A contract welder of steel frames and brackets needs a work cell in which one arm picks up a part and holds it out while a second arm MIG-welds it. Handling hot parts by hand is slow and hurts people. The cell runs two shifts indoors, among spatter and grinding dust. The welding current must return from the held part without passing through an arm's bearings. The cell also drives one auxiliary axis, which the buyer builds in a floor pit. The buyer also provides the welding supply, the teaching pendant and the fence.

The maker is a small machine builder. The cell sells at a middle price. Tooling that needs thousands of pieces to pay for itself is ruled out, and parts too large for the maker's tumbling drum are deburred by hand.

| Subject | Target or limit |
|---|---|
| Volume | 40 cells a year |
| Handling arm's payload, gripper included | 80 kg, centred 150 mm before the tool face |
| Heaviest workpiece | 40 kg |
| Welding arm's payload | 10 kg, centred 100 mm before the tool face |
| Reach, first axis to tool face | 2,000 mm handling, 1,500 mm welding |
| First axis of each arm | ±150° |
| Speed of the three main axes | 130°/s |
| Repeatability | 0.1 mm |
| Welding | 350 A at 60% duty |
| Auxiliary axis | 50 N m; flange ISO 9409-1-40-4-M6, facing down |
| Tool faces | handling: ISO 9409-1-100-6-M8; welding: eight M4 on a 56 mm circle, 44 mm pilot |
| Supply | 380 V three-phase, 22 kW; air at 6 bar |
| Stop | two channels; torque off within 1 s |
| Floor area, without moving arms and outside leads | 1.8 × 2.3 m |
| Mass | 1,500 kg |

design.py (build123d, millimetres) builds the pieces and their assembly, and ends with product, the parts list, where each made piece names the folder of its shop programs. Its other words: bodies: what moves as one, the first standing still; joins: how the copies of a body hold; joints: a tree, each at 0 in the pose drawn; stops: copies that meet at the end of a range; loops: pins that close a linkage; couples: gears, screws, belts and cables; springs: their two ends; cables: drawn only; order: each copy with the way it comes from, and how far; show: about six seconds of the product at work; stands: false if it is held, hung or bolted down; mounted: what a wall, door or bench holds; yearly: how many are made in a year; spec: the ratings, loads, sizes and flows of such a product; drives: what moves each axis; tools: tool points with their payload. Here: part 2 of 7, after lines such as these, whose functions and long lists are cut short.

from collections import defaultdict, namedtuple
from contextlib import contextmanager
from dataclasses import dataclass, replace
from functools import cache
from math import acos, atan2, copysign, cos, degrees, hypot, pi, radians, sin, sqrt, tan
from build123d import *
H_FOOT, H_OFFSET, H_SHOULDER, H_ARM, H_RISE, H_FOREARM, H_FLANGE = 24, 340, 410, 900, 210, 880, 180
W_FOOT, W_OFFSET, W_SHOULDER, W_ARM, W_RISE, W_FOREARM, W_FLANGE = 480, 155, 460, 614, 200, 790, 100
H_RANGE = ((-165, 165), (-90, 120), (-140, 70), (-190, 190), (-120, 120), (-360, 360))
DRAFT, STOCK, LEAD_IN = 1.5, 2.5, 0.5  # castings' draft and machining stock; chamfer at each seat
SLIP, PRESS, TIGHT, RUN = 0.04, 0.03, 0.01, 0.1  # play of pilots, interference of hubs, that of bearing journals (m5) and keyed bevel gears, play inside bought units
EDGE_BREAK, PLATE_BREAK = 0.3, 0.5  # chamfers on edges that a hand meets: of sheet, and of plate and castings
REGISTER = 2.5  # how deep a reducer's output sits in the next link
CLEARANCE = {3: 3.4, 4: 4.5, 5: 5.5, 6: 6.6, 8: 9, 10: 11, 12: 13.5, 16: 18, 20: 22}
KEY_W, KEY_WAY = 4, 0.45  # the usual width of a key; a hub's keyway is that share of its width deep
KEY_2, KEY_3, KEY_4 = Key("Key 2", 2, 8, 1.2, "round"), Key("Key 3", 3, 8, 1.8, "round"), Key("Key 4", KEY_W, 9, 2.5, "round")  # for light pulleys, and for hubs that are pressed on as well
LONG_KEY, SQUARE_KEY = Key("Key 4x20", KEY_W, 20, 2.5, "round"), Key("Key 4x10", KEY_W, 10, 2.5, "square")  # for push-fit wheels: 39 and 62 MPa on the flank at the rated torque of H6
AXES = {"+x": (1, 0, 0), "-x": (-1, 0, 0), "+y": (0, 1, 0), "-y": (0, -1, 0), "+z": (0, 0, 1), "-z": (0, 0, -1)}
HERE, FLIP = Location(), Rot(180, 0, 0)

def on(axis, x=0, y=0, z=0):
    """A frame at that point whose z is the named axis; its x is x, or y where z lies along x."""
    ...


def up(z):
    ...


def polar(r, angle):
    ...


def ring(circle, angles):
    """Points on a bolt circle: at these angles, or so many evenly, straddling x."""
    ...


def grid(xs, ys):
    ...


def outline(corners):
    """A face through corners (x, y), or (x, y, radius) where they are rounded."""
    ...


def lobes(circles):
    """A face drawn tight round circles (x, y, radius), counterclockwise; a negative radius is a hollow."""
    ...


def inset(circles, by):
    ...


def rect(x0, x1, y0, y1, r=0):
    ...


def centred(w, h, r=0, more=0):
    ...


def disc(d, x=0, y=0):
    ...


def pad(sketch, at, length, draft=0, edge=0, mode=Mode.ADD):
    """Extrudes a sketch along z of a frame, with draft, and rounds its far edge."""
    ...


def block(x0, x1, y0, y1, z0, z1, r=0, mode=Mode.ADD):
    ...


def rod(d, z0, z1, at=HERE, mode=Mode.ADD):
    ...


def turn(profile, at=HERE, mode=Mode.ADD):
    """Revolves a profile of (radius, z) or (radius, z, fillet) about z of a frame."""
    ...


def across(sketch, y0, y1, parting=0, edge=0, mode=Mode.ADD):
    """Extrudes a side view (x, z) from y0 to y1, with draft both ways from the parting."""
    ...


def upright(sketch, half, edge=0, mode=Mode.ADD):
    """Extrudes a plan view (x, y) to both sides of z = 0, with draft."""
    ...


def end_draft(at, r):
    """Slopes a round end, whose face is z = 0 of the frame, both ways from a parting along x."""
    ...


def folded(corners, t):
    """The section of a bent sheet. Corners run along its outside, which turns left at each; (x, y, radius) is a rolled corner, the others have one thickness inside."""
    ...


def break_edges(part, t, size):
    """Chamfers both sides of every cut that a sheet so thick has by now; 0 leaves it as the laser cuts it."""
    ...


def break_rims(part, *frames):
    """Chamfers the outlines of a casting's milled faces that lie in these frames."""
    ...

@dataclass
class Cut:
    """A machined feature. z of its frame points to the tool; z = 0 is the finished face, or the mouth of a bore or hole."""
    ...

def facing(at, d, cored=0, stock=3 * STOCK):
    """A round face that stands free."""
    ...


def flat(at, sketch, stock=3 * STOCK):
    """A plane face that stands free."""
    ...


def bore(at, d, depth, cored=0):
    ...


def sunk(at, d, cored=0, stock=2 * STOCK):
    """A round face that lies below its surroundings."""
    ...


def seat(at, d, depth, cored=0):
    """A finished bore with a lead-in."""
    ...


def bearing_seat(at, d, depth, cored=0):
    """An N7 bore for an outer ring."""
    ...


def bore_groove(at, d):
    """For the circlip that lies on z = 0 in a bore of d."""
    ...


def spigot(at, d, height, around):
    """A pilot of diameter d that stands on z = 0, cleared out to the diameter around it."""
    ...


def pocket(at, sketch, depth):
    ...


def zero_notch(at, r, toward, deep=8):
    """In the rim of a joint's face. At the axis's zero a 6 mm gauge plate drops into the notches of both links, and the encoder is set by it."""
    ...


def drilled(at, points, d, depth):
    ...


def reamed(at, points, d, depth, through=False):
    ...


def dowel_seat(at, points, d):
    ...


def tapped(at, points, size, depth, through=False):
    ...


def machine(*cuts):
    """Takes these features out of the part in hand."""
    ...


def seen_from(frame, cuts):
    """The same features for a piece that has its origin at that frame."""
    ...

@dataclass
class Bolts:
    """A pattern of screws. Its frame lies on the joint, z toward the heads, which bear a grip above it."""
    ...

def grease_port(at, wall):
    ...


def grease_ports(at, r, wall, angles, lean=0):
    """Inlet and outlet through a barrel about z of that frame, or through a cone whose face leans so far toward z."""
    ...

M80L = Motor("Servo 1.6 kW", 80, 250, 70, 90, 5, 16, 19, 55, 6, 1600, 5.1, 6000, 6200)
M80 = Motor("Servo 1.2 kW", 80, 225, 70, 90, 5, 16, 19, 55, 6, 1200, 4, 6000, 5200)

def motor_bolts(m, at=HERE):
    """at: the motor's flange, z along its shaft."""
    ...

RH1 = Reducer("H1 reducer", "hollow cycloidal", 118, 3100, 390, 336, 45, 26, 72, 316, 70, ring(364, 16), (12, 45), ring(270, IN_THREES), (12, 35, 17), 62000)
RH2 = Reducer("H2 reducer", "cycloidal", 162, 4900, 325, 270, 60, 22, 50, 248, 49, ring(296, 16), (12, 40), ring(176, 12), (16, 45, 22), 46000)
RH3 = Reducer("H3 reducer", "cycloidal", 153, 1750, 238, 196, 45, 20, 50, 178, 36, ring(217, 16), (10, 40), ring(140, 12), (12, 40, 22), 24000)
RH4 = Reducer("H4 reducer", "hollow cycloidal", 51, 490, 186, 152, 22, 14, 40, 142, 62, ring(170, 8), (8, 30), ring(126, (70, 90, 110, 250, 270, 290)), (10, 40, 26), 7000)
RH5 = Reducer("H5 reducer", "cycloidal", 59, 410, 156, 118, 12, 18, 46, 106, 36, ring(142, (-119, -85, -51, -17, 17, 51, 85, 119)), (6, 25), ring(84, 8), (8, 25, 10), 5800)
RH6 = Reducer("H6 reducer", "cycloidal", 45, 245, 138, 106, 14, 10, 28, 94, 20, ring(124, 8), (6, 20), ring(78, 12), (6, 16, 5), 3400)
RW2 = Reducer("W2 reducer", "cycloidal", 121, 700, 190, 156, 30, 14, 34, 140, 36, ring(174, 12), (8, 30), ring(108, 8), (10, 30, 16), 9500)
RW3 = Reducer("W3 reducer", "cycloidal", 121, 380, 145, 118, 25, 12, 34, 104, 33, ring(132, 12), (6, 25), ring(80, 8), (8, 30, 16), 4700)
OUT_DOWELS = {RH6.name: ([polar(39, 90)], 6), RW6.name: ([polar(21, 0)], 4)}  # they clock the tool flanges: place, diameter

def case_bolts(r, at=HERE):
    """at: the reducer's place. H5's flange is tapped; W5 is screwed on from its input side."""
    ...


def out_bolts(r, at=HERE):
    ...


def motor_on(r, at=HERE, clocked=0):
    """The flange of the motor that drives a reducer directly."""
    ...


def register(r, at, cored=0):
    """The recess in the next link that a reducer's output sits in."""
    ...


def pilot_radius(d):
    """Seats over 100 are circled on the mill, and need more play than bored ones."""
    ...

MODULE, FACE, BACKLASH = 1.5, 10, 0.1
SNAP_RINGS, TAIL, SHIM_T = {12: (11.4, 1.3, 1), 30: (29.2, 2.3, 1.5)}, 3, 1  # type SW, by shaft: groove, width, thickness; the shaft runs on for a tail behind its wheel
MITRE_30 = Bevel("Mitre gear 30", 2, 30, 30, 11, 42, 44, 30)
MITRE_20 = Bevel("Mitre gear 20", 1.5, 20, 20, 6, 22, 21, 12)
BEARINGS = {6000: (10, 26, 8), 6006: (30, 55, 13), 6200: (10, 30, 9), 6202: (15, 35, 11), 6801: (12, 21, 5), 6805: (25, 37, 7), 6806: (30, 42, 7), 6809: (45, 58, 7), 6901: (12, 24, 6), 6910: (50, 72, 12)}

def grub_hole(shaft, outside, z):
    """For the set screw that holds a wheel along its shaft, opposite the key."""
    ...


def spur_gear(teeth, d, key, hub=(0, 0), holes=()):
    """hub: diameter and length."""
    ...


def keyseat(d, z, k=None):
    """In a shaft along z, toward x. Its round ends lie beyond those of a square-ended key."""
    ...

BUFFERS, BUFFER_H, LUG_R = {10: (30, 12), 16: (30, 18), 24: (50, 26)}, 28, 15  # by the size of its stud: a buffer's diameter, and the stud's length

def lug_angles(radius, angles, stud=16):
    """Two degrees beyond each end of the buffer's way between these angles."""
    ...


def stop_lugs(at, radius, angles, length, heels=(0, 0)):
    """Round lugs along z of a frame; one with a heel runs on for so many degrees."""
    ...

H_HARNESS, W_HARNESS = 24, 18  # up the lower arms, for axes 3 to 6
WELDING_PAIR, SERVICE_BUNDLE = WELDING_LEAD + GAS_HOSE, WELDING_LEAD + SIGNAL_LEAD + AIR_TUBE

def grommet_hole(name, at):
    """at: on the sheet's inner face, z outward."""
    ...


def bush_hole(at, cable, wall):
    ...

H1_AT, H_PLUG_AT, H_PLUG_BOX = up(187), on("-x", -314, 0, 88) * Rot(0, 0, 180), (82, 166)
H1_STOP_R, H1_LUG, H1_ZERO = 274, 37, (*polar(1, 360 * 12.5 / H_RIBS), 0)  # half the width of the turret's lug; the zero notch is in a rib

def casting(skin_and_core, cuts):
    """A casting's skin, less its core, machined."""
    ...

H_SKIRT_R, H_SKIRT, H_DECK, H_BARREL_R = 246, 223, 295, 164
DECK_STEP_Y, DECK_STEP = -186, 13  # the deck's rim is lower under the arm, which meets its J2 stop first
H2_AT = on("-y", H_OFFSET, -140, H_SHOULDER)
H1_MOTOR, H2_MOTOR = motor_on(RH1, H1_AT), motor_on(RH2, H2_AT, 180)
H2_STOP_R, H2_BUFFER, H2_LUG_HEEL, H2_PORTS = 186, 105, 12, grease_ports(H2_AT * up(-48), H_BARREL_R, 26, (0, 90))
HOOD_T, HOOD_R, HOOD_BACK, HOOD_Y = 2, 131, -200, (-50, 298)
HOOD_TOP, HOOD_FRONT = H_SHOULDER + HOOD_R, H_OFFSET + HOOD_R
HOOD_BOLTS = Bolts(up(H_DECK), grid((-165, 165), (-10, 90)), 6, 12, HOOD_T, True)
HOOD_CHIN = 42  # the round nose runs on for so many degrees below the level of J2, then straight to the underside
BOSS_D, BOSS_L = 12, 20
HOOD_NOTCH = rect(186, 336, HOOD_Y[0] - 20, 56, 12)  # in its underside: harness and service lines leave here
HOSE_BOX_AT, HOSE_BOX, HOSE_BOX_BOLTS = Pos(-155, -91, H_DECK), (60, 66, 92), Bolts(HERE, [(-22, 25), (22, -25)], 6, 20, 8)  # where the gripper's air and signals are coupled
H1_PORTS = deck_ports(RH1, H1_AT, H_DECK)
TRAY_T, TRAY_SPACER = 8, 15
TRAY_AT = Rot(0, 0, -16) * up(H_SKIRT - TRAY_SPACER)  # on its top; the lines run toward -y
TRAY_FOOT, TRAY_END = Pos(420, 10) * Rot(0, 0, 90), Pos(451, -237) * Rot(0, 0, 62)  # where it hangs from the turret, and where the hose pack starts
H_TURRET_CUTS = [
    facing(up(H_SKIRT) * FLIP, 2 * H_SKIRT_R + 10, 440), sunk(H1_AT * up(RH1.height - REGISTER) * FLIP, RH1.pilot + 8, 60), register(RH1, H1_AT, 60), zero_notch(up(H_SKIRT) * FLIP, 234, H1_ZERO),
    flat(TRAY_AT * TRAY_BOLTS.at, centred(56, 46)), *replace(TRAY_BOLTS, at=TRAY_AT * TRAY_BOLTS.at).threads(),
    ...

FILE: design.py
def h_turret_casting():
    ceiling = H1_AT.position.Z + RH1.height - REGISTER - STOCK
    with BuildPart() as skin:
        turn([(0, H_SKIRT - STOCK), (H_SKIRT_R, H_SKIRT - STOCK), (H_SKIRT_R - 1, 248, 4), (226, 268, 10), (222, H_DECK, 4), (0, H_DECK)])
        step = [(-H_SKIRT_R, H_DECK - DECK_STEP), (DECK_STEP_Y, H_DECK - DECK_STEP, 8), (DECK_STEP_Y + DECK_STEP, H_DECK + DECK_STEP), (-H_SKIRT_R, H_DECK + DECK_STEP)]
        pad(outline(step), on("+x", -H_SKIRT_R), 2 * H_SKIRT_R, mode=Mode.SUBTRACT)
        pad(rect(-102, 102, 100, 229, 26), up(250), H_DECK - 250, DRAFT)  # seat of the J1 motor
        turn([(0, -86), (H_BARREL_R, -86, 6), (H_BARREL_R - 2, STOCK, 4), (0, STOCK)], H2_AT)
        pad(rect(-94, 94, -94, 94, 42), H2_MOTOR * up(-STOCK), 40)
        pad(outline([(45, 270), (215, 256), (350, 256), (300, 500), (225, 510), (110, 335, 120), (45, 300)]), on("-y", y=-55), 83, edge=6)  # web, as wide as the barrel
        block(H_SKIRT_R - 22, H1_STOP_R + 22, -H1_LUG, H1_LUG, H_SKIRT + 2, 256, 6)  # lug of the J1 stop
        pad(centred(48, 30, 8), TRAY_AT * TRAY_FOOT * up(TRAY_SPACER - STOCK), 62, -DRAFT)  # boss for the tray
        for a, heel in zip(lug_angles(H2_STOP_R, [H2_BUFFER - a for a in H_RANGE[1]], 24), (-H2_LUG_HEEL, H2_LUG_HEEL)):  # long stop lugs, for the 65 kN of peak torque, each on a foot
            ends = [(*polar(H2_STOP_R, end), LUG_R + 2.5) for end in sorted((a, a + heel))]
            pad(lobes(ends), H2_AT * up(-50), 92, DRAFT, 4)
            pad(lobes([*inset(ends, 2), (*polar(H_BARREL_R - 30, a + heel / 2), 36)]), H2_AT * up(-50), 46)
    with BuildPart() as core:
        turn([(0, H_SKIRT - 35), (226, H_SKIRT - 35), (230, H_SKIRT - STOCK), (228, 238, 8), (206, ceiling, 8), (RH1.bore / 2, ceiling, 3), (RH1.bore / 2, H_DECK), (32, H_DECK + 35), (0, H_DECK + 35)])
        turn([(0, -150), (54, -150), (54, -108), (60, -102), (60, -84, 5), (100, -68), (139, -68, 4), (139, -22), (132, -15), (132, 50), (0, 50)], H2_AT)
    return skin.part, core.part


def make_h_turret():
    with BuildPart() as turret:
        casting(h_turret_casting(), H_TURRET_CUTS + H1_PORTS + H2_PORTS)
    return turret.part


def hood_corners():
    """The hood's side view, counterclockwise from the front end of its underside to the back end."""
    knee = H_SHOULDER - HOOD_R * tan(radians(HOOD_CHIN / 2)) - BOSS_D
    return [(HOOD_FRONT - (knee - H_DECK) * tan(radians(HOOD_CHIN)), H_DECK), (HOOD_FRONT, knee, HOOD_R), (HOOD_FRONT, HOOD_TOP, HOOD_R), (HOOD_BACK, HOOD_TOP, HOOD_R), (HOOD_BACK, H_DECK)]


BOSS_IN = HOOD_T + BOSS_D / 2
LID_POINTS = [*((x, HOOD_TOP - BOSS_IN) for x in (-60, 125, 310)), (HOOD_BACK + BOSS_IN, H_SHOULDER - BOSS_D / 2), (HOOD_FRONT - BOSS_IN, H_SHOULDER - BOSS_D / 2), (-165, H_DECK + BOSS_IN), (215, H_DECK + BOSS_IN)]
LID_BOLTS = Bolts(on("-y", y=HOOD_Y[1]) * FLIP, [(x, -z) for x, z in LID_POINTS], 5, 12, HOOD_T, True)
BACK_BOLTS = Bolts(on("-y", y=HOOD_Y[0]), [p for p in LID_POINTS if p[0] < 200], 5, 12, HOOD_T, True)
SERVICE_PORT = HOSE_BOX_AT * on("-y", 0, HOOD_Y[0] - HOSE_BOX_AT.position.Y, 64)


def make_shoulder_hood():
    with BuildPart() as hood:
        pad(folded([(140, H_DECK), *hood_corners(), (-135, H_DECK)], HOOD_T), on("-y", y=HOOD_Y[1]), HOOD_Y[1] - HOOD_Y[0])
        machine(pocket(up(H_DECK + HOOD_T), HOOD_NOTCH, HOOD_T), *HOOD_BOLTS.holes())
    return hood.part


def make_shoulder_lid(edge=EDGE_BREAK):
    with BuildPart() as lid:
        pad(outline([c if len(c) > 2 else (*c, 2 * HOOD_T) for c in hood_corners()]), on("-y", y=HOOD_Y[1] + HOOD_T), HOOD_T)
        break_edges(lid.part, HOOD_T, edge)
        machine(*LID_BOLTS.holes())
    return lid.part


def make_shoulder_back():
    with BuildPart() as back:
        pad(outline([(240, H_DECK + 0.5), (240, HOOD_TOP), (HOOD_BACK, HOOD_TOP, HOOD_R), (HOOD_BACK, H_DECK + 0.5, 2 * HOOD_T)]), on("-y", y=HOOD_Y[0]), HOOD_T)
        machine(grommet_hole("Service grommet", SERVICE_PORT), *BACK_BOLTS.holes())
    return back.part


# ---------------------------------------------------------------- lower arms: hollow castings with a covered hub at each end
# A hub: its height, its reducer, y of the reducer's output face, the diameter of its opening, x and z of its stop buffer, that buffer's stud, and the way to its zero notch
Hub = namedtuple("Hub", "z reducer y opening stop stud zero")
Arm = namedtuple("Arm", "hubs thick wall floor ports")  # ports: the diameter of each cable that passes its flanks, and where
H3_STOP_R, W2_STOP_R, W3_STOP_R, H3_ZERO = 137, 114, 90, (1, 0, 1)
H_LOWER = Arm((Hub(0, RH2, -190, 212, polar(H2_STOP_R, H2_BUFFER), 24, AXES["+x"]), Hub(H_ARM, RH3, -190, 170, (0, H_ARM - H3_STOP_R), 16, H3_ZERO)), 90, 11, 24,
              ((H_HARNESS, on("+x", 116, -238, 730)),))
W_LOWER = Arm((Hub(0, RW2, -160, 136, (0, W2_STOP_R), 10, AXES["+x"]), Hub(W_ARM, RW3, -50, 104, (0, W_ARM - W3_STOP_R), 10, AXES["-x"])), 72, 8, 18,
              ((W_HARNESS, Pos(-69, -196, 146) * Rot(0, 11, 0) * on("-x")), (WELDING_PAIR, Pos(-77, -200, 106) * Rot(0, 11, 0) * on("-x"))))
H3_OUTLET = grease_port(on("-y", 0, H_LOWER.hubs[1].y - H_LOWER.floor, H_ARM), H_LOWER.floor)  # under the hub cover
H_ARM_VIEW = [(0, 0, 146), (1004, 440, -900), (0, H_ARM, 122), (-992, 440, -900)]  # two hubs and two hollow flanks
# W's arm is cranked toward the middle as it rises: height, back, front, outer side, inner side
W_ARM_ROWS = ((10, -90, 90, -229, -165), (125, -73, 73, -229, -163), (250, -50, 56, -204, -136), (375, -41, 50, -159, -92), (490, -49, 55, -122, -57), (604, -69, 68, -119, -55))
HUB_RIM, HUB_GROMMETS = 16, {RH2.name: "Shoulder grommet", RW3.name: "Hub grommet"}
HOSE_BRACKET_PLACES = [on("-y", 0, H_LOWER.hubs[0].y - H_LOWER.thick + 1, z) for z in (490, 745)]
HOSE_BRACKET_BOLTS = Bolts(HERE, [(-42, -26), (-42, 26)], 8, 20, 8)


def hub_bolts(hub, at=HERE):
    return Bolts(at, ring(hub.opening + HUB_RIM, 4), 5, 12, 4 if hub.z else 2, True)


def hub_rim(arm, hub):
    return on("-y", 0, hub.y - arm.thick - 3, hub.z)


def buffer_on(hub):
    return on("+y", hub.stop[0], hub.y - 6, hub.stop[1])


def lower_arm_holes(arm):
    return [bush_hole(at, cable, 18) for cable, at in arm.ports] + [H3_OUTLET] * (arm is H_LOWER)


def lower_arm_cuts(arm):
    cuts = []
    for hub in arm.hubs:
        r, rim = hub.reducer, hub_rim(arm, hub)
        reducer = on("-y", 0, hub.y + r.height, hub.z)
        cuts += [facing(on("+y", 0, hub.y + REGISTER, hub.z), r.carrier + 32), register(r, reducer), facing(rim, hub.opening + 2 * HUB_RIM + 8, hub.opening - 10),
                 *out_bolts(r, reducer).holes(4), *hub_bolts(hub, rim).threads(arm.wall + 3), zero_notch(on("+y", 0, hub.y + REGISTER, hub.z), r.carrier / 2 + 11, hub.zero),
                 sunk(buffer_on(hub), BUFFERS[hub.stud][0] + 2, stock=10), tapped(buffer_on(hub), [(0, 0)], hub.stud, max(arm.floor - 3, hub.stud + 5), True)]
    for at in HOSE_BRACKET_PLACES * (arm is H_LOWER):
        cuts += [pocket(at * up(2), rect(-130, -16, -50, 50, 10), 2), *replace(HOSE_BRACKET_BOLTS, at=at).threads(arm.wall - 1)]
    return cuts


def h_lower_arm_casting():
    arm, inner = H_LOWER, H_LOWER.hubs[0].y
    outer, parting = inner - arm.thick, inner - arm.thick / 2
    with BuildPart() as skin:
        across(lobes(H_ARM_VIEW), outer, inner - 4, parting, 10)
        for hub in arm.hubs:
            pad(disc(hub.reducer.carrier + 26), on("+y", 0, inner - 10, hub.z), 10 + REGISTER + STOCK, 8)
            pad(disc(hub.opening + 2 * HUB_RIM + 5), on("-y", 0, outer + 6, hub.z), 9 + STOCK, 8)
        pad(centred(48, 44, 8), on("+y", -72, inner - 10, 772), 12, 8, 2)  # pad under the elbow
    with BuildPart() as core:
        across(lobes(inset(H_ARM_VIEW, arm.wall)), outer + arm.wall, inner - arm.floor, parting, 6)
        pad(disc(60), buffer_on(arm.hubs[0]) * FLIP, 28, 10, mode=Mode.SUBTRACT)  # boss for the J2 buffer's stud
        for hub in arm.hubs:
            pad(disc(hub.opening + 1), on("-y", 0, outer + arm.wall + 2, hub.z), 55, 2)
    return skin.part, core.part


def w_arm_section(z, back, front, outer, inner, r):
    """Rounded, and crowned on both sides, which gives the draft."""
    return up(z) * outline([(back, outer + 2, r), (0, outer, 300), (front, outer + 2, r), (front, inner - 2, r), (0, inner, 300), (back, inner - 2, r)])


def w_lower_arm_casting():
    arm, radii = W_LOWER, (98, 76)
    with BuildPart() as skin:
        loft([w_arm_section(*row, 11) for row in W_ARM_ROWS])
        for hub, r in zip(arm.hubs, radii):
            boss, rim, out = hub.reducer.carrier / 2 + 12, hub.opening / 2 + HUB_RIM + 1, arm.thick + 3 + STOCK
            at = on("-y", 0, hub.y, hub.z) * Rot(0, 0, 90)
            turn([(0, -8), (boss, -8), (boss, 2), (r, 3, 4), (r, arm.thick - 0.5, 4), (rim, arm.thick), (rim, out), (0, out + 4)], at)
            end_draft(at * up(-7) * FLIP, boss)
    with BuildPart() as core:
        loft([w_arm_section(z, back + arm.wall, front - arm.wall, outer + arm.wall, inner - 14, 5) for z, back, front, outer, inner in W_ARM_ROWS])
        pad(disc(RW3.carrier), on("+y", 0, arm.hubs[1].y - arm.floor, W_ARM), arm.floor, -30, mode=Mode.SUBTRACT)  # a full floor under the screws of J3
        for hub, r in zip(arm.hubs, radii):
            turn([(0, arm.floor), (r - arm.wall, arm.floor, 5), (r - arm.wall, arm.thick - arm.wall, 3), (hub.opening / 2, arm.thick - arm.wall), (hub.opening / 2, arm.thick + 45), (0, arm.thick + 47)], on("-y", 0, hub.y, hub.z))
    return skin.part, core.part


def make_h_lower_arm():
    with BuildPart() as link:
        casting(h_lower_arm_casting(), lower_arm_cuts(H_LOWER) + lower_arm_holes(H_LOWER))
    return link.part


def make_w_lower_arm():
    with BuildPart() as link:
        casting(w_lower_arm_casting(), lower_arm_cuts(W_LOWER) + lower_arm_holes(W_LOWER))
        break_rims(link.part, *(at for hub in W_LOWER.hubs for at in (hub_rim(W_LOWER, hub), on("+y", y=hub.y + REGISTER))))
    return link.part


def make_hub_cover(hub, edge=EDGE_BREAK):
    """W's cables leave through its upper one. H's harness enters its lower one on the axis of J2, and the upper one has an ear for the hose's top clamp."""
    thick = hub_bolts(hub).grip
    with BuildPart() as cover:
        rod(hub.opening + 2 * HUB_RIM, 0, thick)
        if hub.reducer is RH3:
            pad(lobes([(0, 0, hub.opening / 2 + HUB_RIM + 1), (-48, 306, 40), (-100, 322, 24), (-104, 90, 40)]), HERE, thick)
            break_edges(cover.part, thick, edge)
            machine(*replace(CLAMP_FOOT, at=TOP_CLAMP * FLIP, grip=thick).holes())
        if hub.reducer.name in HUB_GROMMETS:
            machine(grommet_hole(HUB_GROMMETS[hub.reducer.name], HERE))
        machine(*hub_bolts(hub).holes())
    return cover.part


# ---------------------------------------------------------------- H elbow: a cover over the J3 motor, a collar for the forearm, and a slanted opening behind
H3_AT, H_AXIS = on("-y", y=-140), on("+x", z=H_RISE)
H3_MOTOR = motor_on(RH3, H3_AT, 90)
H3_LUG_HEELS = (0, 12)  # the front stop lug stands free of the housing, and is long
SEAM_TILT, SEAM, SEAM_LOW, SEAM_HIGH, SEAM_HALF, SEAM_CORNER = 35, 180, -84, 328, 165, 50
SEAM_VIEW = Rot(0, 0, -SEAM_TILT)  # side views drawn square to the seam: x forward, y up along it
SEAM_AT = Rot(0, SEAM_TILT, 0) * on("-x", -SEAM) * Rot(0, 0, 180)  # on the seam: z backward, y up along it
COLLAR_R, COLLAR_BORE, COLLAR_END, LOBE_R, ELBOW_SIDE, LOBE_DEEP = 127, 216, 181, 104, 132, 84
LOBE_AT = Rot(0, SEAM_TILT, 0) * on("+y", y=ELBOW_SIDE) * Rot(0, 0, 180)  # on the left side: x toward the seam, y up along it
LOBE = [(0, 0, 99), (88, -66, 14), (88, 195, 14)]
LOBE_FLANGE = [(0, 0, 102), (111, -74, 10), (111, 200, 10), (88, 195, 17), (-96, 56, 10)]
LOBE_CREASE, LOBE_LEAN = 72, 20  # above this height the cover leans in
MOTOR_PLATE_T, FOREARM_FLANGE = 12, 18
FOREARM_ROOT = COLLAR_END + MOTOR_PLATE_T
FOREARM_BOLTS = Bolts(H_AXIS * up(COLLAR_END), ring(234, [a + s for a in (0, 90, 180, 270) for s in (-14, 0, 14)]), 8, 45, MOTOR_PLATE_T + FOREARM_FLANGE)
COVER_T, COVER_LIP = 3, 17
COVER_BOLTS = Bolts(HERE, [*grid((-SEAM_HALF + 9, SEAM_HALF - 9), (-60, 100, 260)), (0, SEAM_HIGH - 10), (0, SEAM_LOW + 10)], 5, 12, COVER_T, True, "nylon patch")
LOBE_BOLTS = Bolts(HERE, [(111, -62), (111, 64), (111, 190), (-95, 55)], 5, 12, COVER_T, True, "nylon patch")
SOCKET_AT = on("+y", 104, ELBOW_SIDE, 192)
SOCKET_BOLTS = Bolts(SOCKET_AT, [(0, -28), (0, 28)], 4, 12, 4)
BOOM_AT = Pos(105, -50, 334)
BOOM_BOLTS = Bolts(BOOM_AT, [(-12, 0), (12, 0)], 8, 30, 19)
H_BOX_AT, BOX_BOLTS = on("-y", 72, -129, 172), Bolts(HERE, [(-36, -12), (36, -12)], 4, 12, 4)  # the terminal box
SOCKET_HOLES = [drilled(SOCKET_AT, [(0, 0)], 20, 26), *SOCKET_BOLTS.threads()]
H_ELBOW_CUTS = [
    sunk(H3_AT, RH3.outer + 5, 190, 44), seat(H3_AT, RH3.pilot, 20, 190), *case_bolts(RH3, H3_AT).threads(), zero_notch(H3_AT, 122, H3_ZERO),
    pocket(H_BOX_AT * up(1), rect(-51, 53, -36, 37, 10), 1), bore(H_BOX_AT, 62, 18), *replace(BOX_BOLTS, at=H_BOX_AT).threads(13),
    pocket(LOBE_AT * up(STOCK), lobes(inset(LOBE_FLANGE, -1.5)), STOCK), *replace(LOBE_BOLTS, at=LOBE_AT).threads(),
    facing(H_AXIS * up(COLLAR_END), 2 * COLLAR_R + 6, 200), seat(H_AXIS * up(COLLAR_END), COLLAR_BORE, 8, 210), *FOREARM_BOLTS.threads(),
    pocket(BOOM_AT * up(24), rect(-30, 32, -28, 28, 10), 24), *BOOM_BOLTS.threads(),
    flat(SEAM_AT, rect(-SEAM_HALF - 4, SEAM_HALF + 4, SEAM_LOW - 6, SEAM_HIGH + 6), 9), *replace(COVER_BOLTS, at=SEAM_AT).threads()]


def seam_section(by=0):
    """The opening's outline on the seam, so far inside the casting's."""
    half, low, high, corner = SEAM_HALF - by, SEAM_LOW + by, SEAM_HIGH - by, SEAM_CORNER - 0.6 * by
    return [(-half, low), (half, low), (half, high - corner), (half - corner, high), (corner - half, high), (-half, high - corner)]


def h_elbow_casting():
    with BuildPart() as band:
        across(SEAM_VIEW * rect(-SEAM - 7, -120, SEAM_LOW - 4, SEAM_HIGH + 3), -SEAM_HALF, SEAM_HALF)
        for s in (-1, 1):
            pad(outline([(s * (SEAM_HALF + 20), SEAM_HIGH - SEAM_CORNER - 20), (s * (SEAM_HALF + 20), SEAM_HIGH + 20), (s * (SEAM_HALF - SEAM_CORNER - 20), SEAM_HIGH + 20)]), SEAM_AT * up(-90), 110, mode=Mode.SUBTRACT)
    with BuildPart() as skin:
        across(lobes([(0, 0, LOBE_R - 4), (112, 96, 28), (112, 314, 28), (60, 314, 28), (-134, 34, 28)]), -130, 130, edge=20)
        add(band.part)
        pad(lobes(inset(LOBE_FLANGE, -4)), LOBE_AT * up(-ELBOW_SIDE), ELBOW_SIDE + STOCK, DRAFT)
        turn([(0, 110), (COLLAR_R + 1, 110), (COLLAR_R, COLLAR_END + STOCK), (0, COLLAR_END + STOCK + 3)], H_AXIS)
        turn([(0, -140), (128, -140), (124, STOCK, 3), (0, STOCK)], H3_AT)
        pad(rect(-30, 30, -40, 40, 12), SOCKET_AT * up(-ELBOW_SIDE), ELBOW_SIDE, DRAFT)
        stop_lugs(H3_AT * up(-140), H3_STOP_R, [a - 90 for a in H_RANGE[2]], 184, H3_LUG_HEELS)
    with BuildPart() as core:
        across(lobes([(0, 0, LOBE_R - 16), (106, 102, 20), (106, 290, 20), (52, 292, 20), (-130, 38, 20)]), -116, 116, edge=12)
        across(SEAM_VIEW * rect(-SEAM - 50, -130, SEAM_LOW + 20, SEAM_HIGH - 42, 8), -SEAM_HALF + 22, SEAM_HALF - 22)
        turn([(0, 100), (COLLAR_BORE / 2 - 2, 100), (COLLAR_BORE / 2 - 2, COLLAR_END + 40), (0, COLLAR_END + 44)], H_AXIS)
        turn([(0, -150), (84, -150), (100, -110), (101, -22), (95, -15), (95, STOCK), (92, 60), (0, 60)], H3_AT)
        pad(lobes([(0, 0, 90), (80, -46, 14), (76, 150, 18)]), LOBE_AT * up(-ELBOW_SIDE), ELBOW_SIDE + 40, DRAFT)
    return skin.part, core.part


def make_h_elbow():
    with BuildPart() as elbow:
        casting(h_elbow_casting(), H_ELBOW_CUTS + SOCKET_HOLES)
    return elbow.part


COVER_SIDE = [(-10, SEAM_LOW + COVER_LIP), (42, SEAM_LOW + 30), (168, 200), (-10, SEAM_HIGH - COVER_LIP + 6)]  # depth behind the seam, height along it


def elbow_cover_form(wall=0):
    """The faceted wedge, so far inside its outer skin; the side walls lean in."""
    half, lean = SEAM_HALF - COVER_LIP, 4
    (_, z0), (d1, z1), (d2, z2), (d3, z3) = COVER_SIDE
    facets = [((0, z0, 0), (0, -d1, z1 - z0)), ((0, z1, d1), (0, d1 - d2, z2 - z1)), ((0, z2, d2), (0, d2 - d3, z3 - z2))]
    top = Vector(facets[2][1]).normalized()
    for s in (-1, 1):
        facets += [((s * half, 0, 0), (s, 0, tan(radians(lean)))), ((s * half, SEAM_HIGH - SEAM_CORNER - 10, 0), top + Vector(s * 1.05, 0, 0))]
    with BuildPart() as wedge:
        block(-200, 200, -150, 400, 0, 200)
        for point, normal in facets:
            split(bisect_by=Plane(point, z_dir=normal).offset(-wall), keep=Keep.BOTTOM)
        fillet([e for e in wedge.edges() if e.center().Z > 1], 9 - wall)
    return wedge.part


def make_h_elbow_cover():
    with BuildPart() as cover:
        pad(outline(seam_section(1)), HERE, COVER_T)
        add(elbow_cover_form())
        add(elbow_cover_form(COVER_T), mode=Mode.SUBTRACT)
        machine(*COVER_BOLTS.holes())
    return cover.part


def motor_cover_form(wall=0):
    """The lobe, so far inside its outer skin."""
    lean = Rot(0, 0, -SEAM_TILT) * Pos(0, LOBE_CREASE, LOBE_DEEP) * Rot(-LOBE_LEAN, 0, 0)
    with BuildPart() as lobe:
        pad(lobes(inset(LOBE, wall)), HERE, LOBE_DEEP - wall, 3)
        split(bisect_by=Plane(lean).offset(-wall), keep=Keep.BOTTOM)
        fillet([e for e in lobe.edges() if e.bounding_box().min.Z > 1], 7 - wall)
    return lobe.part


def make_h3_motor_cover():
    with BuildPart() as cover:
        pad(lobes(LOBE_FLANGE), HERE, COVER_T)
        add(motor_cover_form())
        add(motor_cover_form(COVER_T), mode=Mode.SUBTRACT)
        machine(*LOBE_BOLTS.holes())
    return cover.part


# ---------------------------------------------------------------- H forearm, with the three wrist drives nested in it
FOREARM_END, BULGE_R = H_FOREARM - 245, 104
H4_AT = H_AXIS * up(FOREARM_END)
PINION_TEETH, WHEEL_TEETH, TRAIN_TEETH = 26, 46, 32
GEAR_CENTRES, TRAIN_STEP = MODULE * (PINION_TEETH + WHEEL_TEETH) / 2, MODULE * TRAIN_TEETH
GEAR_HUB = (22, 12)  # of the train gears: diameter, length
# Hardened shafting. d: at its journals; start and end along the forearm; motor: where its pinion stands, and how its sockets point; seat: the bearing inside it;
# key: of its wheel; mitre and nose: the gear at its front end, and the length of the journal behind that
Shaft = namedtuple("Shaft", "d bar bore start end front_key servo motor clocked seat tail key mitre nose")
NOSE_BEARING = 6901  # a pair of them carries the mitre gear of the H6 shaft
H_SHAFTS = (Shaft(50, 50, 41, FOREARM_ROOT + 30, FOREARM_END - 30, 10, M80L, 90, 0, 6806, 0, KEY_4, None, 0),
            Shaft(30, 35, 19, FOREARM_ROOT + 16, H_FOREARM - MITRE_20.back - SHIM_T, 17.4, M80, 220, 90, 6801, TAIL, SQUARE_KEY, MITRE_30, BEARINGS[6006][2]),
            Shaft(12, 14, 0, FOREARM_ROOT + 2, H_FOREARM - 10.5, 5.5, M80, 320, 90, None, TAIL, SQUARE_KEY, MITRE_20, 2 * BEARINGS[NOSE_BEARING][2] + SHIM_T))
OUTER_BEARING, BULKHEAD, H4_SEAL = FOREARM_ROOT + 48, FOREARM_END - 68, (50, 68, 8)  # the bulkhead's seal keeps the grease of J4 out of the forearm
HOSE_PADS, PAD_TOP = (352, 485), 86
FOREARM_PORTS = [*grease_ports(H_AXIS * up(FOREARM_ROOT + 36), 102, 16, (90, 270), 16), *grease_ports(H4_AT * up(-46), 97.5, 34, (90, 270), -30)]  # of the pinions' room, and of J4
PAD_THREADS = tapped(up(H_RISE + PAD_TOP), grid(HOSE_PADS, (-26, 26)), 8, 12)


def wrist_motor(shaft):
    """Its flange, seen from the back of the motor plate."""
    return Pos(*polar(GEAR_CENTRES, shaft.motor)) * Rot(0, 0, 270 if shaft.clocked else 0)


MOTOR_PLATE_PROFILE = [(0, -3), (pilot_radius(COLLAR_BORE) - LEAD_IN, -3), (pilot_radius(COLLAR_BORE), LEAD_IN - 3), (pilot_radius(COLLAR_BORE), 0), (COLLAR_R - 1, 0), (COLLAR_R - 1, MOTOR_PLATE_T),
                       (pilot_radius(200), MOTOR_PLATE_T), (pilot_radius(200), MOTOR_PLATE_T + 1), (pilot_radius(200) - LEAD_IN, MOTOR_PLATE_T + 1.5), (0, MOTOR_PLATE_T + 1.5)]
WRIST_MOTORS = [up(-3) * wrist_motor(s) for s in H_SHAFTS]
MOTOR_PLATE_CUTS = [*(c for at in WRIST_MOTORS for c in (seat(at * FLIP, M80.pilot, 4), drilled(at * FLIP * up(-4), [(0, 0)], MODULE * (PINION_TEETH + 2) + 2, 12.5), *motor_bolts(M80, at).threads())),
                    drilled(FLIP, FOREARM_BOLTS.points, CLEARANCE[8], MOTOR_PLATE_T)]


def make_h_motor_plate():
    with BuildPart() as plate:
        turn(MOTOR_PLATE_PROFILE)
        machine(*MOTOR_PLATE_CUTS)
    return plate.part


H_FOREARM_CUTS = [
    facing(H_AXIS * up(FOREARM_ROOT) * FLIP, 2 * COLLAR_R + 6, 170), seat(H_AXIS * up(FOREARM_ROOT) * FLIP, 200, 3, 170), *seen_from(Pos(-MOTOR_PLATE_T, 0, 0), replace(FOREARM_BOLTS, grip=FOREARM_FLANGE).holes_from_joint()),
    sunk(H_AXIS * up(OUTER_BEARING) * FLIP, 90, 64, 4), bearing_seat(H_AXIS * up(OUTER_BEARING) * FLIP, 72, 12, 64),
    facing(H4_AT, 2 * BULGE_R + 6, 140), seat(H4_AT, RH4.pilot, 24, 146), *case_bolts(RH4, H4_AT).threads(), zero_notch(H4_AT, BULGE_R, AXES["+y"]),
    sunk(H_AXIS * up(BULKHEAD), 80, 56), seat(H_AXIS * up(BULKHEAD), *H4_SEAL[1:], 56),
    *(pocket(up(H_RISE) * Rot(a, 0, 0) * up(COLLAR_R + 1), rect(FOREARM_ROOT + FOREARM_FLANGE, FOREARM_ROOT + 70, -47, 47, 10), 23) for a in (0, 90, 180, 270))]


def h_forearm_casting():
    root, end = FOREARM_ROOT, FOREARM_END
    with BuildPart() as skin:
        turn([(0, root - 7), (COLLAR_R - 1, root - 7), (COLLAR_R - 1, root + 20, 4), (104, root + 28, 8), (72, root + 140, 150), (66, end - 100, 30), (BULGE_R, end - 34, 25), (BULGE_R, end + 6), (0, end + 6)], H_AXIS)
        end_draft(H_AXIS * up(root - 5.5) * FLIP, COLLAR_R)
        end_draft(H_AXIS * up(end + 5), BULGE_R)
        for x in HOSE_PADS:
            pad(rect(x - 15, x + 15, -42, 42, 10), up(H_RISE), PAD_TOP, DRAFT, 4)
        for half in (HERE, FLIP):  # a rib along each side of the root
            pad(outline([(root + 10, -104), (root + 70, -104), (root + 215, -66), (root + 215, 66), (root + 70, 104), (root + 10, 104)]), up(H_RISE) * half, 8, 10, 3)
    with BuildPart() as core:
        turn([(0, root - 53), (94, root - 50), (94, root + 16), (84, OUTER_BEARING - STOCK, 6), (33, OUTER_BEARING - STOCK), (33, OUTER_BEARING + 16), (84, OUTER_BEARING + 16, 6), (62, root + 140, 150),
              (56, BULKHEAD - 12, 6), (29, BULKHEAD - 12), (29, BULKHEAD + STOCK), (73, BULKHEAD + STOCK, 4), (80, end - 52, 10), (73, end - 30), (73, end + 50), (0, end + 53)], H_AXIS)
    return skin.part, core.part


def make_h_forearm():
    with BuildPart() as forearm:
        casting(h_forearm_casting(), [*H_FOREARM_CUTS, *FOREARM_PORTS, PAD_THREADS])
        break_rims(forearm.part, H_AXIS * up(FOREARM_ROOT), H4_AT)
    return forearm.part


def wheel_end(s):
    """From a shaft's tail to the front of its wheel."""
    return s.tail + FACE


def shaft_keyseats(s):
    return [keyseat(s.d, (s.tail + wheel_end(s)) / 2, s.key), keyseat(s.d, s.end - s.start - s.front_key)]


def shaft_journals(s):
    """Ground seats of wheel, rear bearing, front bearing and mitre gear: diameter, from, to. The front bearing locates the shaft; the rear one has room to float."""
    shim, mitre = wheel_end(s) + 2 * SHIM_T, H_FOREARM - s.mitre.back - s.start
    return [(s.d - SLIP / 2, 0, shim), (s.d + TIGHT, shim, shim + 8), (s.d + TIGHT, mitre - s.nose, mitre), (s.d, mitre, s.end - s.start)]


def shaft_seats(s):
    """Ground seats for the next shaft's bearings: diameter, from, to. The pair in front takes the thrust of its mitre gear.
    The gears outside close a seat by up to 0.02, so the rings slide in with play, and are bonded with retaining compound."""
    if not s.seat:
        return []
    (_, d, width), (_, nose, pair), length = BEARINGS[s.seat], BEARINGS[NOSE_BEARING], s.end - s.start
    return [(d + SLIP, 0, width)] + [(nose + SLIP, length - 2 * pair, length)] * (s is H_SHAFTS[1])


def shaft_groove(s):
    """For the snap ring behind the wheel: diameter, from, to."""
    groove, _, thick = SNAP_RINGS[s.d]
    return groove, s.tail - thick - RUN, s.tail


def make_drive_shaft(s):
    with BuildPart() as shaft:
        if s.tail:
            wheel, rear, front, mitre = shaft_journals(s)
            turn(stepped(wheel, rear, (s.bar, rear[2], front[1]), front, mitre))
            rod(s.d + 1, *shaft_groove(s)[1:], mode=Mode.SUBTRACT)
            rod(*shaft_groove(s))
        else:
            rod(s.d, 0, s.end - s.start)
        if s.bore:
            rod(s.bore, 0, s.end - s.start, mode=Mode.SUBTRACT)
        for d, z0, z1 in shaft_seats(s):
            rod(d, z0, z1, mode=Mode.SUBTRACT)
        machine(*shaft_keyseats(s))
    return shaft.part


PINION_HUB = (30, 8)
PINION_GRUB = grub_hole(M80.shaft, PINION_HUB[0], FACE + PINION_HUB[1] / 2)


@cache
def make_motor_pinion():
    return spur_gear(PINION_TEETH, M80.shaft + SLIP, M80.key, PINION_HUB, [PINION_GRUB])


def wheel_bore(s):
    """A push fit where a snap ring holds the wheel, else a press fit."""
    return s.d + SLIP / 2 if s.tail else s.d - PRESS


def make_shaft_wheel(s):
    return spur_gear(WHEEL_TEETH, wheel_bore(s), KEY_W)


@cache
def make_train_gear():
    return spur_gear(TRAIN_TEETH, 12, KEY_W, GEAR_HUB)

# ---------------------------------------------------------------- H wrist body, about the wrist's centre: bell, neck, and the J5 drum on the right
ALONG, LEFT = on("+x"), on("+y")
BELL_RIM, BELL_R, NECK_BEARING, BOSS_END = FOREARM_END - H_FOREARM + 2, 103, -MITRE_30.back - BEARINGS[6006][2], 73
H4_OUT, H5_AT = ALONG * up(FOREARM_END - H_FOREARM), on("-y", y=-66)
CROSS_BEARINGS, IDLER_BEARINGS, SUPPORT_BEARING, TRAIN_Y = (27, 57), (64, 100), 58, 75  # y of each
CROSS_RING = CROSS_BEARINGS[1] + BEARINGS[6202][2]  # y of the circlips that take the mitre gears' thrust
# The sleeve carries the front bearing of the inner shafts, so that their gears are pressed on before the body goes over them
SLEEVE_BACK, SLEEVE_FLANGE, SLEEVE_PILOT, SLEEVE_R, SLEEVE_BORE = FOREARM_END - H_FOREARM + RH4.height, (76, 5), (68, 40), 32.5, 48
H5_ZERO = (cos(radians(102)), 0, sin(radians(102)))  # between two screws of the drum
H5_INLET, H5_OUTLET = grease_port(Pos(0, -6, 48), 14), grease_port(on("-y", y=-130), 18)  # in the drum and in the cheek
H_WRIST_BODY_CUTS = [
    facing(ALONG * up(BELL_RIM) * FLIP, 2 * BELL_R + 6, 200), sunk(H4_OUT * up(RH4.height - REGISTER) * FLIP, RH4.pilot + 6, 60), register(RH4, H4_OUT, 60), *out_bolts(RH4, H4_OUT).holes_from_joint(),
    bore(ALONG * up(SLEEVE_BACK) * FLIP, SLEEVE_FLANGE[0] + 1, SLEEVE_FLANGE[1], 60), seat(ALONG * up(SLEEVE_BACK + SLEEVE_FLANGE[1]) * FLIP, SLEEVE_PILOT[0], SLEEVE_PILOT[1] + 6, 60), zero_notch(ALONG * up(BELL_RIM) * FLIP, BELL_R, AXES["+y"]),
    facing(H5_AT, RH5.outer + 6, 110), seat(H5_AT, RH5.pilot, 13, 110), *case_bolts(RH5, H5_AT).holes_from_joint(), zero_notch(H5_AT, RH5.outer / 2, H5_ZERO),
    facing(LEFT * up(BOSS_END), 56), spigot(LEFT * up(SUPPORT_BEARING), 45, BOSS_END - SUPPORT_BEARING, 56), bearing_seat(LEFT * up(BOSS_END), 35, BOSS_END - CROSS_BEARINGS[0], 28), bore(LEFT * up(CROSS_BEARINGS[0]), 33, 6, 28),
    bore_groove(LEFT * up(CROSS_RING), 35), case_bolts(RH5, H5_AT).holes(6)[0],
    *(pocket(Rot(a, 0, 0) * up(90), rect(-179, -150, -42, 42, 10), 40) for a in (0, 180))]


def h_wrist_body_casting():
    with BuildPart() as skin:
        turn([(0, BELL_RIM - 7), (BELL_R, BELL_RIM - 7), (BELL_R, -214, 12), (84, -186, 20), (56, -172, 14), (46, -50), (43, 0), (0, 1)], ALONG)
        turn([(0, -72), (78, -72), (78, -52, 2), (65, -51), (64, -36, 8), (48, -28, 4), (48, 36, 10), (34, 52), (24.3, 53), (24.3, BOSS_END + STOCK), (0, BOSS_END + STOCK + 1)], LEFT)
        end_draft(ALONG * up(BELL_RIM - 5) * FLIP, BELL_R)
        end_draft(H5_AT * up(4.5), 78)
    with BuildPart() as core:
        turn([(0, -283), (95, -280), (95, -220), (80, -210), (31.5, -210), (31.5, -158), (43, -150, 4), (35.5, -50), (35, -28.5), (24, -19), (0, -19)], ALONG)
        turn([(0, -102), (56, -100), (56, -46), (36, -37), (36, 24, 6), (15, 24), (15, 100), (0, 101)], LEFT)
    return skin.part, core.part


def make_h_wrist_body():
    with BuildPart() as body:
        casting(h_wrist_body_casting(), [*H_WRIST_BODY_CUTS, H5_INLET])
    return body.part


def sleeve_profile():
    neck, front, pilot, race = SLEEVE_BACK + SLEEVE_FLANGE[1], -MITRE_30.back, pilot_radius(SLEEVE_PILOT[0]), (BEARINGS[6006][1] - TIGHT) / 2
    return [(SLEEVE_BORE / 2, SLEEVE_BACK), (SLEEVE_FLANGE[0] / 2, SLEEVE_BACK), (SLEEVE_FLANGE[0] / 2, neck), (pilot, neck), (pilot, neck + SLEEVE_PILOT[1]), (SLEEVE_R, neck + SLEEVE_PILOT[1] + 3), (SLEEVE_R, front - LEAD_IN),
            (SLEEVE_R - LEAD_IN, front), (race + LEAD_IN, front), (race, front - LEAD_IN), (race, NECK_BEARING), (SLEEVE_BORE / 2, NECK_BEARING)]


def make_h5_bearing_sleeve():
    with BuildPart() as sleeve:
        turn(sleeve_profile())
    return sleeve.part


def stepped(*steps):
    """A shaft's profile from (diameter, from, to), with a lead-in at both ends."""
    points = [p for d, z0, z1 in steps for p in ((d / 2, z0), (d / 2, z1))]
    (r0, z0), (r1, z1) = points[0], points[-1]
    return [(0, z0), (r0 - LEAD_IN, z0), (r0, z0 + LEAD_IN), *points[1:-1], (r1, z1 - LEAD_IN), (r1 - LEAD_IN, z1), (0, z1)]


GEAR_END = TRAIN_Y + FACE + GEAR_HUB[1]
GROOVE_END, GEAR_KEYSEAT = GEAR_END + SNAP_RINGS[12][2] + RUN, keyseat(12, (TRAIN_Y + GEAR_END) / 2, LONG_KEY)
GEAR_SEAT = ((12 - SLIP / 2, TRAIN_Y, GEAR_END), (SNAP_RINGS[12][0], GEAR_END, GROOVE_END), (12 - SLIP / 2, GROOVE_END, GEAR_END + TAIL))
CROSS_SHAFT = stepped((12, 10.5, MITRE_20.back), (15 + TIGHT, MITRE_20.back, 38), (20, 38, 57), (15 + TIGHT, 57, TRAIN_Y), *GEAR_SEAT), [keyseat(12, 16), GEAR_KEYSEAT]
IDLER_SHAFT = stepped((10 + TIGHT, 64.5, 72), (15, 72, TRAIN_Y), *GEAR_SEAT, (10 + TIGHT, IDLER_BEARINGS[1], 107.5)), [GEAR_KEYSEAT]  # it runs in the head and in the cover


def make_keyed_shaft(profile, keyseats):
    with BuildPart() as shaft:
        turn(profile)
        machine(*keyseats)
    return shaft.part


# ---------------------------------------------------------------- H wrist head: the J6 housing with the oval gear case on the left; the right cheek is screwed to it
HEAD_R, HEAD_RIM, OVAL_R, OVAL_Y, TRAIN_FLOOR, CHEEK_Y = 81, 164, 46, (55, 100), 74, -86
H6_AT, SECOND_CROSS, IDLER_AT = ALONG * up(140), Pos(2 * TRAIN_STEP, 0, 0) * LEFT, Pos(TRAIN_STEP, 0, 0) * LEFT
OVAL = [(0, 0, OVAL_R), (2 * TRAIN_STEP, 0, OVAL_R)]  # its cover, like the motor plate, is set on flange sealant
OVAL_BOLTS = Bolts(HERE, [(-39, 0), *grid((0, TRAIN_STEP, 2 * TRAIN_STEP), (-39, 39)), (2 * TRAIN_STEP + 39, 0)], 4, 12, 4)
CHEEK_PAD, CHEEK_EAR = 52, (124, 42, 14)  # half the height of the head's pad; x, z and radius of the corners of the cheek's ear
CHEEK_BOLTS = Bolts(on("-y", y=CHEEK_Y), grid((100, CHEEK_EAR[0]), (-CHEEK_EAR[1], -20, 20, CHEEK_EAR[1])), 10, 25, 10)  # their grip carries all the torque of J5
CHEEK_DOWELS, OVAL_DOWELS = [(111, -10), (111, 10)], [(TRAIN_STEP / 2, 39), (1.5 * TRAIN_STEP, -39)]
HEAD_PORTS = [*grease_ports(ALONG * up(96), 53.5, 18, (90, 270), -54), *(grease_port(on(axis, x, 88, s * OVAL_R), 14) for axis, x, s in (("+z", TRAIN_STEP / 2, 1), ("-z", 1.5 * TRAIN_STEP, -1)))]  # of J6, and of the gear case
H_WRIST_HEAD_CUTS = [
    facing(ALONG * up(HEAD_RIM), 2 * HEAD_R + 6, 130), bore(ALONG * up(HEAD_RIM), RH6.outer + 4, HEAD_RIM - 140, 100), seat(H6_AT, RH6.pilot, 15, 100), *case_bolts(RH6, H6_AT).threads(), zero_notch(ALONG * up(HEAD_RIM), RH6.outer / 2 + 2, AXES["-z"]),
    flat(LEFT * up(OVAL_Y[1]), rect(-50, 146, -50, 50)), pocket(LEFT * up(OVAL_Y[1]), lobes(inset(OVAL, 14)), OVAL_Y[1] - TRAIN_FLOOR), *replace(OVAL_BOLTS, at=LEFT * up(OVAL_Y[1])).threads(), dowel_seat(LEFT * up(OVAL_Y[1]), OVAL_DOWELS, 4),
    bearing_seat(LEFT * up(TRAIN_FLOOR), 58, TRAIN_FLOOR - SUPPORT_BEARING), bore(LEFT * up(SUPPORT_BEARING), 54, 6), bearing_seat(IDLER_AT * up(TRAIN_FLOOR), 26, TRAIN_FLOOR - IDLER_BEARINGS[0]), bore(IDLER_AT * up(IDLER_BEARINGS[0]), 22, 1),
    bearing_seat(SECOND_CROSS * up(TRAIN_FLOOR), 35, TRAIN_FLOOR - CROSS_BEARINGS[0], 28), bore(SECOND_CROSS * up(CROSS_BEARINGS[0]), 33, 19, 28), bore_groove(SECOND_CROSS * up(CROSS_RING), 35),
    flat(on("-y", y=CHEEK_Y), rect(84, 140, -CHEEK_PAD - 6, CHEEK_PAD + 6)), *CHEEK_BOLTS.threads(), dowel_seat(CHEEK_BOLTS.at, CHEEK_DOWELS, 6)]


def h_wrist_head_casting():
    with BuildPart() as oval:
        upright(rect(-70, 170, OVAL_Y[0] - 1, OVAL_Y[1] + STOCK + 1), 60)
        pad(lobes(OVAL), LEFT, 120, mode=Mode.INTERSECT)
    with BuildPart() as skin:
        turn([(0, 68), (20, 70), (42, 88), (64, 104, 20), (HEAD_R, 123, 12), (HEAD_R, HEAD_RIM + 6), (0, HEAD_RIM + 6)], ALONG)
        end_draft(ALONG * up(HEAD_RIM + 4.5), HEAD_R)
        rod(52, 5, 60, SECOND_CROSS)
        add(oval.part)
        upright(rect(88, 136, CHEEK_Y - STOCK - 1, -20, 5), CHEEK_PAD, 3)
    with BuildPart() as core:
        turn([(0, 78), (18, 79), (30, 94), (50, 114), (50, 142.5), (68, 143), (68, 195), (0, 197)], ALONG)
        rod(46, CROSS_BEARINGS[0] - 3, 60, SECOND_CROSS, Mode.SUBTRACT)  # boss round the inner bearing
        rod(28, 0, 90, SECOND_CROSS)
        upright(rect(-22, 118, TRAIN_FLOOR + STOCK, 135, 8), 20, 5)
    return skin.part, core.part


def make_h_wrist_head():
    with BuildPart() as head:
        casting(h_wrist_head_casting(), H_WRIST_HEAD_CUTS + HEAD_PORTS)
    return head.part


H_WRIST_CHEEK_CUTS = [
    flat(on("+y", y=CHEEK_Y), rect(-86, 140, -86, 86)), bore(on("+y", y=CHEEK_Y), RH5.pilot + 6, 23.5), register(RH5, H5_AT), reamed(CHEEK_BOLTS.at * FLIP, CHEEK_DOWELS[:1], 6, 11), reamed(CHEEK_BOLTS.at * FLIP, CHEEK_DOWELS[1:], 6.1, 11),
    zero_notch(on("+y", y=CHEEK_Y), RH5.outer / 2, H5_ZERO), *out_bolts(RH5, H5_AT).holes(10), *CHEEK_BOLTS.holes(12), H5_OUTLET]


def h_wrist_cheek_casting():
    joint, (x, z, r) = on("-y", y=CHEEK_Y + STOCK), CHEEK_EAR
    with BuildPart() as skin:
        turn([(0, 0), (80, 0), (78, 36, 6), (62, 38, 3), (58, 46.5, 4), (0, 46.5)], joint)
        pad(lobes([(0, 0, 70), (x, -z, r), (x, z, r)]), joint, 24, 2, 4)
    with BuildPart() as core:
        turn([(0, -20), (57, -20), (59, 0), (57, 23, 4), (0, 23)], joint)
    return skin.part, core.part


def make_h_wrist_cheek():
    with BuildPart() as cheek:
        casting(h_wrist_cheek_casting(), H_WRIST_CHEEK_CUTS[:1])
        break_rims(cheek.part, CHEEK_BOLTS.at)
        machine(*H_WRIST_CHEEK_CUTS[1:])
    return cheek.part


H_WRIST_COVER_CUTS = [flat(FLIP, rect(-50, 146, -50, 50)), bearing_seat(Pos(TRAIN_STEP, 0) * FLIP, *BEARINGS[6000][1:]), bore(Pos(TRAIN_STEP, 0, BEARINGS[6000][2]) * FLIP, 22, 1),
                      reamed(FLIP, [(x, -y) for x, y in OVAL_DOWELS], 4, 6, True), *OVAL_BOLTS.holes(5)]


def h_wrist_cover_casting():
    with BuildPart() as skin:
        pad(lobes(OVAL), up(-STOCK), 6 + STOCK, 3, 2)
        pad(lobes(inset(OVAL, 13)), up(5), 8, 15, 3)
    with BuildPart() as core:
        for x, y, r in inset(OVAL, 22):
            pad(disc(2 * r, x, y), up(-STOCK), 9, 15, 3)
        pad(lobes(inset(OVAL, 18)), up(-STOCK) * FLIP, 15, 5)
    return skin.part, core.part


def make_h_wrist_cover():
    with BuildPart() as cover:
        casting(h_wrist_cover_casting(), H_WRIST_COVER_CUTS)
    return cover.part


# ISO 9409-1-100-6-M8: circle 100, pilot 63, dowel 8
H_FLANGE_PROFILE, H6_OUT = stepped((125, -12 - REGISTER, 0)), up(-12 - RH6.height)  # blind: it closes the grease room of J6
H_TOOL_BOLTS, H_TOOL_DOWEL = Bolts(HERE, ring(100, range(0, 360, 60)), 8, 16, 8), [polar(50, 90)]
H_FLANGE_CUTS = [register(RH6, H6_OUT), zero_notch(up(-12 - REGISTER) * FLIP, 62, AXES["-y"], 5), seat(HERE, 63, 6), *out_bolts(RH6, H6_OUT).holes(7), reamed(HERE, *OUT_DOWELS[RH6.name], 12, True),
                 *H_TOOL_BOLTS.threads(12 + REGISTER), dowel_seat(HERE, H_TOOL_DOWEL, 8)]


def make_h_tool_flange():
    with BuildPart() as flange:
        turn(H_FLANGE_PROFILE)
        machine(*H_FLANGE_CUTS)
    return flange.part


# ---------------------------------------------------------------- gripper, from the tool flange: z out of it, x across the beam, y along the beam
ADAPTER, ADAPTER_T, BEAM, BEAM_WALL, BEAM_HALF, CLAMP_Y = (120, 140), 17, 80, 8, 310, 255
BEAM_LOW = ADAPTER_T + BEAM
BEAM_BOLTS = Bolts(up(ADAPTER_T), grid((-20, 20), (-60, 60)), 8, 20, BEAM_WALL)
ADAPTER_CUTS = [spigot(FLIP, 63 - SLIP, 3, 200), reamed(FLIP, [(x, -y) for x, y in H_TOOL_DOWEL], 8.1, 9), *H_TOOL_BOLTS.holes(9), *BEAM_BOLTS.threads(ADAPTER_T)]
LUG, END_T = (25, 56, 60), 12  # the four blocks that hold the end plates: thick, along the beam, high
LUG_BOLTS = Bolts(HERE, grid((-14, 14), (-15, 15)), 6, 25, 17)
LUG_PLACES = [Rot(0, 0, a) * on("+x", BEAM / 2, s * (BEAM_HALF - LUG[1] / 2), ADAPTER_T + LUG[2] / 2 + 2) * Rot(0, 0, 90 - 90 * s) for a in (0, 180) for s in (1, -1)]
LUG_CUTS = [*LUG_BOLTS.holes(8), tapped(on("+x", LUG[1] / 2, 0, LUG[0] / 2), [(0, 0)], 8, 16)]
END_AT = on("-y", y=-BEAM_HALF)
END_BOLTS = Bolts(HERE, [(s * (BEAM + LUG[0]) / 2, ADAPTER_T + LUG[2] / 2 + 2) for s in (-1, 1)], 8, 25, END_T)
CLAMP, CLAMP_STROKE, SLIDE_X = (140, 96, 64), (-18, 14), (88, 112)  # the cylinder block: along the stroke, wide, high
CLAMP_BOLTS = Bolts(HERE, grid((-24, 24), (0,)), 8, 60, 52)
FINGER, FINGER_X, JAW = (90, 70, 70), 40, (92, 80, 66)
# A pilot-operated check valve lies on the clamp's two ports: it locks the closing side until air comes to the opening side
CHECK, CHECK_Z = (40, 28, 18), BEAM_LOW + 38  # wide, high, deep
CHECK_PLACES = {"rear": on("+y", 46, CLAMP[1] / 2 - CLAMP_Y, CHECK_Z), "front": on("-y", 46, CLAMP_Y - CLAMP[1] / 2, CHECK_Z)}
# Each jaw grips with a facing of brake lining, let into the TPU by half its thickness; one corner is left free for the contact's bush
FACING_AT, FACING_T = on("-x", -1, 0, JAW[2] / 2), 6
FACING = outline([(-37, -30, 4), (37, -30, 4), (37, -4, 4), (6, -4, 4), (6, 30, 4), (-37, 30, 4)])
FINGER_BOLTS = Bolts(HERE, [(60, -22), (60, 22)], 8, 25, 10)
JAW_BOLTS, SLEEVE_D, SLEEVE_COLLAR = Bolts(HERE, [(20, 0), (72, 0)], 8, 50, 35), 12, 2  # they clamp through steel sleeves
JAW_CUTS = [Cut("counterbore", up(JAW[2]), 20, JAW[2] - JAW_BOLTS.grip + SLEEVE_COLLAR, points=JAW_BOLTS.points), drilled(up(JAW_BOLTS.grip - SLEEVE_COLLAR), JAW_BOLTS.points, SLEEVE_D, JAW_BOLTS.grip - SLEEVE_COLLAR)]
# The welding current returns through a sprung copper button in one jaw of each clamp. It slides in a phenolic bush, which keeps its current and its heat off the jaw
CONTACT_AT, CONTACT_HEAD, CONTACT_D, CONTACT_PLAY = on("-x", -1, 23, 20), (22, 10), 14, 0.2
CONTACT_PROUD, CONTACT_STROKE, CONTACT_END = 2, 3, -JAW[0] - 3
Spring = namedtuple("Spring", "wire outer coils free fitted")
CONTACT_SPRING = Spring(2.5, 20, 4.5, 35, 28)
CONTACT_SEAT = CONTACT_PROUD - CONTACT_HEAD[1]
SPRING_SEAT = CONTACT_SEAT - CONTACT_SPRING.fitted
CONTACT_PROFILE = stepped((CONTACT_D - CONTACT_PLAY, CONTACT_END, CONTACT_SEAT), (CONTACT_HEAD[0] - CONTACT_PLAY, CONTACT_SEAT, CONTACT_PROUD))
BUSH_D, BUSH_TAIL, BUSH_FACE, BUSH_SHOULDER = 28, 20, -1, SPRING_SEAT - 5  # it is bonded in the jaw, and its shoulder takes the contact force
CONTACT_BUSH_PROFILE = [(d / 2, z) for d, *ends in (
    (BUSH_TAIL - RUN, CONTACT_END, BUSH_SHOULDER), (BUSH_D - RUN, BUSH_SHOULDER, BUSH_FACE), (CONTACT_HEAD[0], BUSH_FACE, CONTACT_SEAT - CONTACT_STROKE),
    (CONTACT_SPRING.outer + 0.5, CONTACT_SEAT - CONTACT_STROKE, SPRING_SEAT), (CONTACT_D, SPRING_SEAT, CONTACT_END)) for z in ends]
CONTACT_HOLES = [Cut("counterbore", CONTACT_AT, BUSH_D, -BUSH_SHOULDER), drilled(CONTACT_AT * up(BUSH_SHOULDER), [(0, 0)], BUSH_TAIL, JAW[0] + BUSH_SHOULDER)]
CONTACT_BOLT = Bolts(up(CONTACT_END) * FLIP, [(0, 0)], 8, 20, 3)
FINGER_CUTS = [*(pocket(on(axis, 0, s * FINGER[1] / 2, FINGER[2] / 2), rect(-12, FINGER[0] - 12, -25, 25, 10), 26) for axis, s in (("+y", 1), ("-y", -1))),
               *FINGER_BOLTS.holes_from_joint(), drilled(up(FINGER[2]), FINGER_BOLTS.points, 15, 10), *replace(JAW_BOLTS, at=up(FINGER[2])).threads()]
VALVE_PLACES = [on("+x", BEAM / 2, y, ADAPTER_T + 52) * Rot(0, 0, a) for y, a in ((68, 0), (-68, 180))]
VALVE_BOLTS = Bolts(HERE, [(-38, 0), (4, 0)], 4, 40, 32)
HOSE_END_AT, HOSE_END_BOLTS, HOSE_END_L = on("-x", -BEAM / 2, 0, ADAPTER_T + BEAM / 2), Bolts(HERE, [(-38, -22), (38, 22)], 5, 16, 8), 46
BEAM_CUTS = [
    Cut("counterbore", up(ADAPTER_T) * FLIP, 30, BEAM_WALL + 1, points=[(0, s * y) for s in (-1, 1) for y in (105, 162, 219, 276)]), *BEAM_BOLTS.holes_from_joint(),
    drilled(up(BEAM_LOW), BEAM_BOLTS.points, 16, BEAM_WALL), *(c for s in (-1, 1) for c in replace(CLAMP_BOLTS, at=Pos(0, s * CLAMP_Y, BEAM_LOW)).threads(BEAM_WALL)),
    *(Cut("counterbore", Rot(0, 0, a) * on("+x", BEAM / 2, 0, ADAPTER_T + BEAM / 2), 32, BEAM_WALL + 1, points=[(y, 0) for y in (-222, -164, 164, 222)]) for a in (0, 180)),
    *(c for at in LUG_PLACES for c in replace(LUG_BOLTS, at=at).threads(BEAM_WALL)), *(c for at in VALVE_PLACES for c in replace(VALVE_BOLTS, at=at).threads(BEAM_WALL)),
    *replace(HOSE_END_BOLTS, at=HOSE_END_AT).threads(BEAM_WALL)]


def make_gripper_adapter():
    with BuildPart() as adapter:
        block(-ADAPTER[0] / 2, ADAPTER[0] / 2, -ADAPTER[1] / 2, ADAPTER[1] / 2, -3, ADAPTER_T)
        machine(*ADAPTER_CUTS)
    return adapter.part
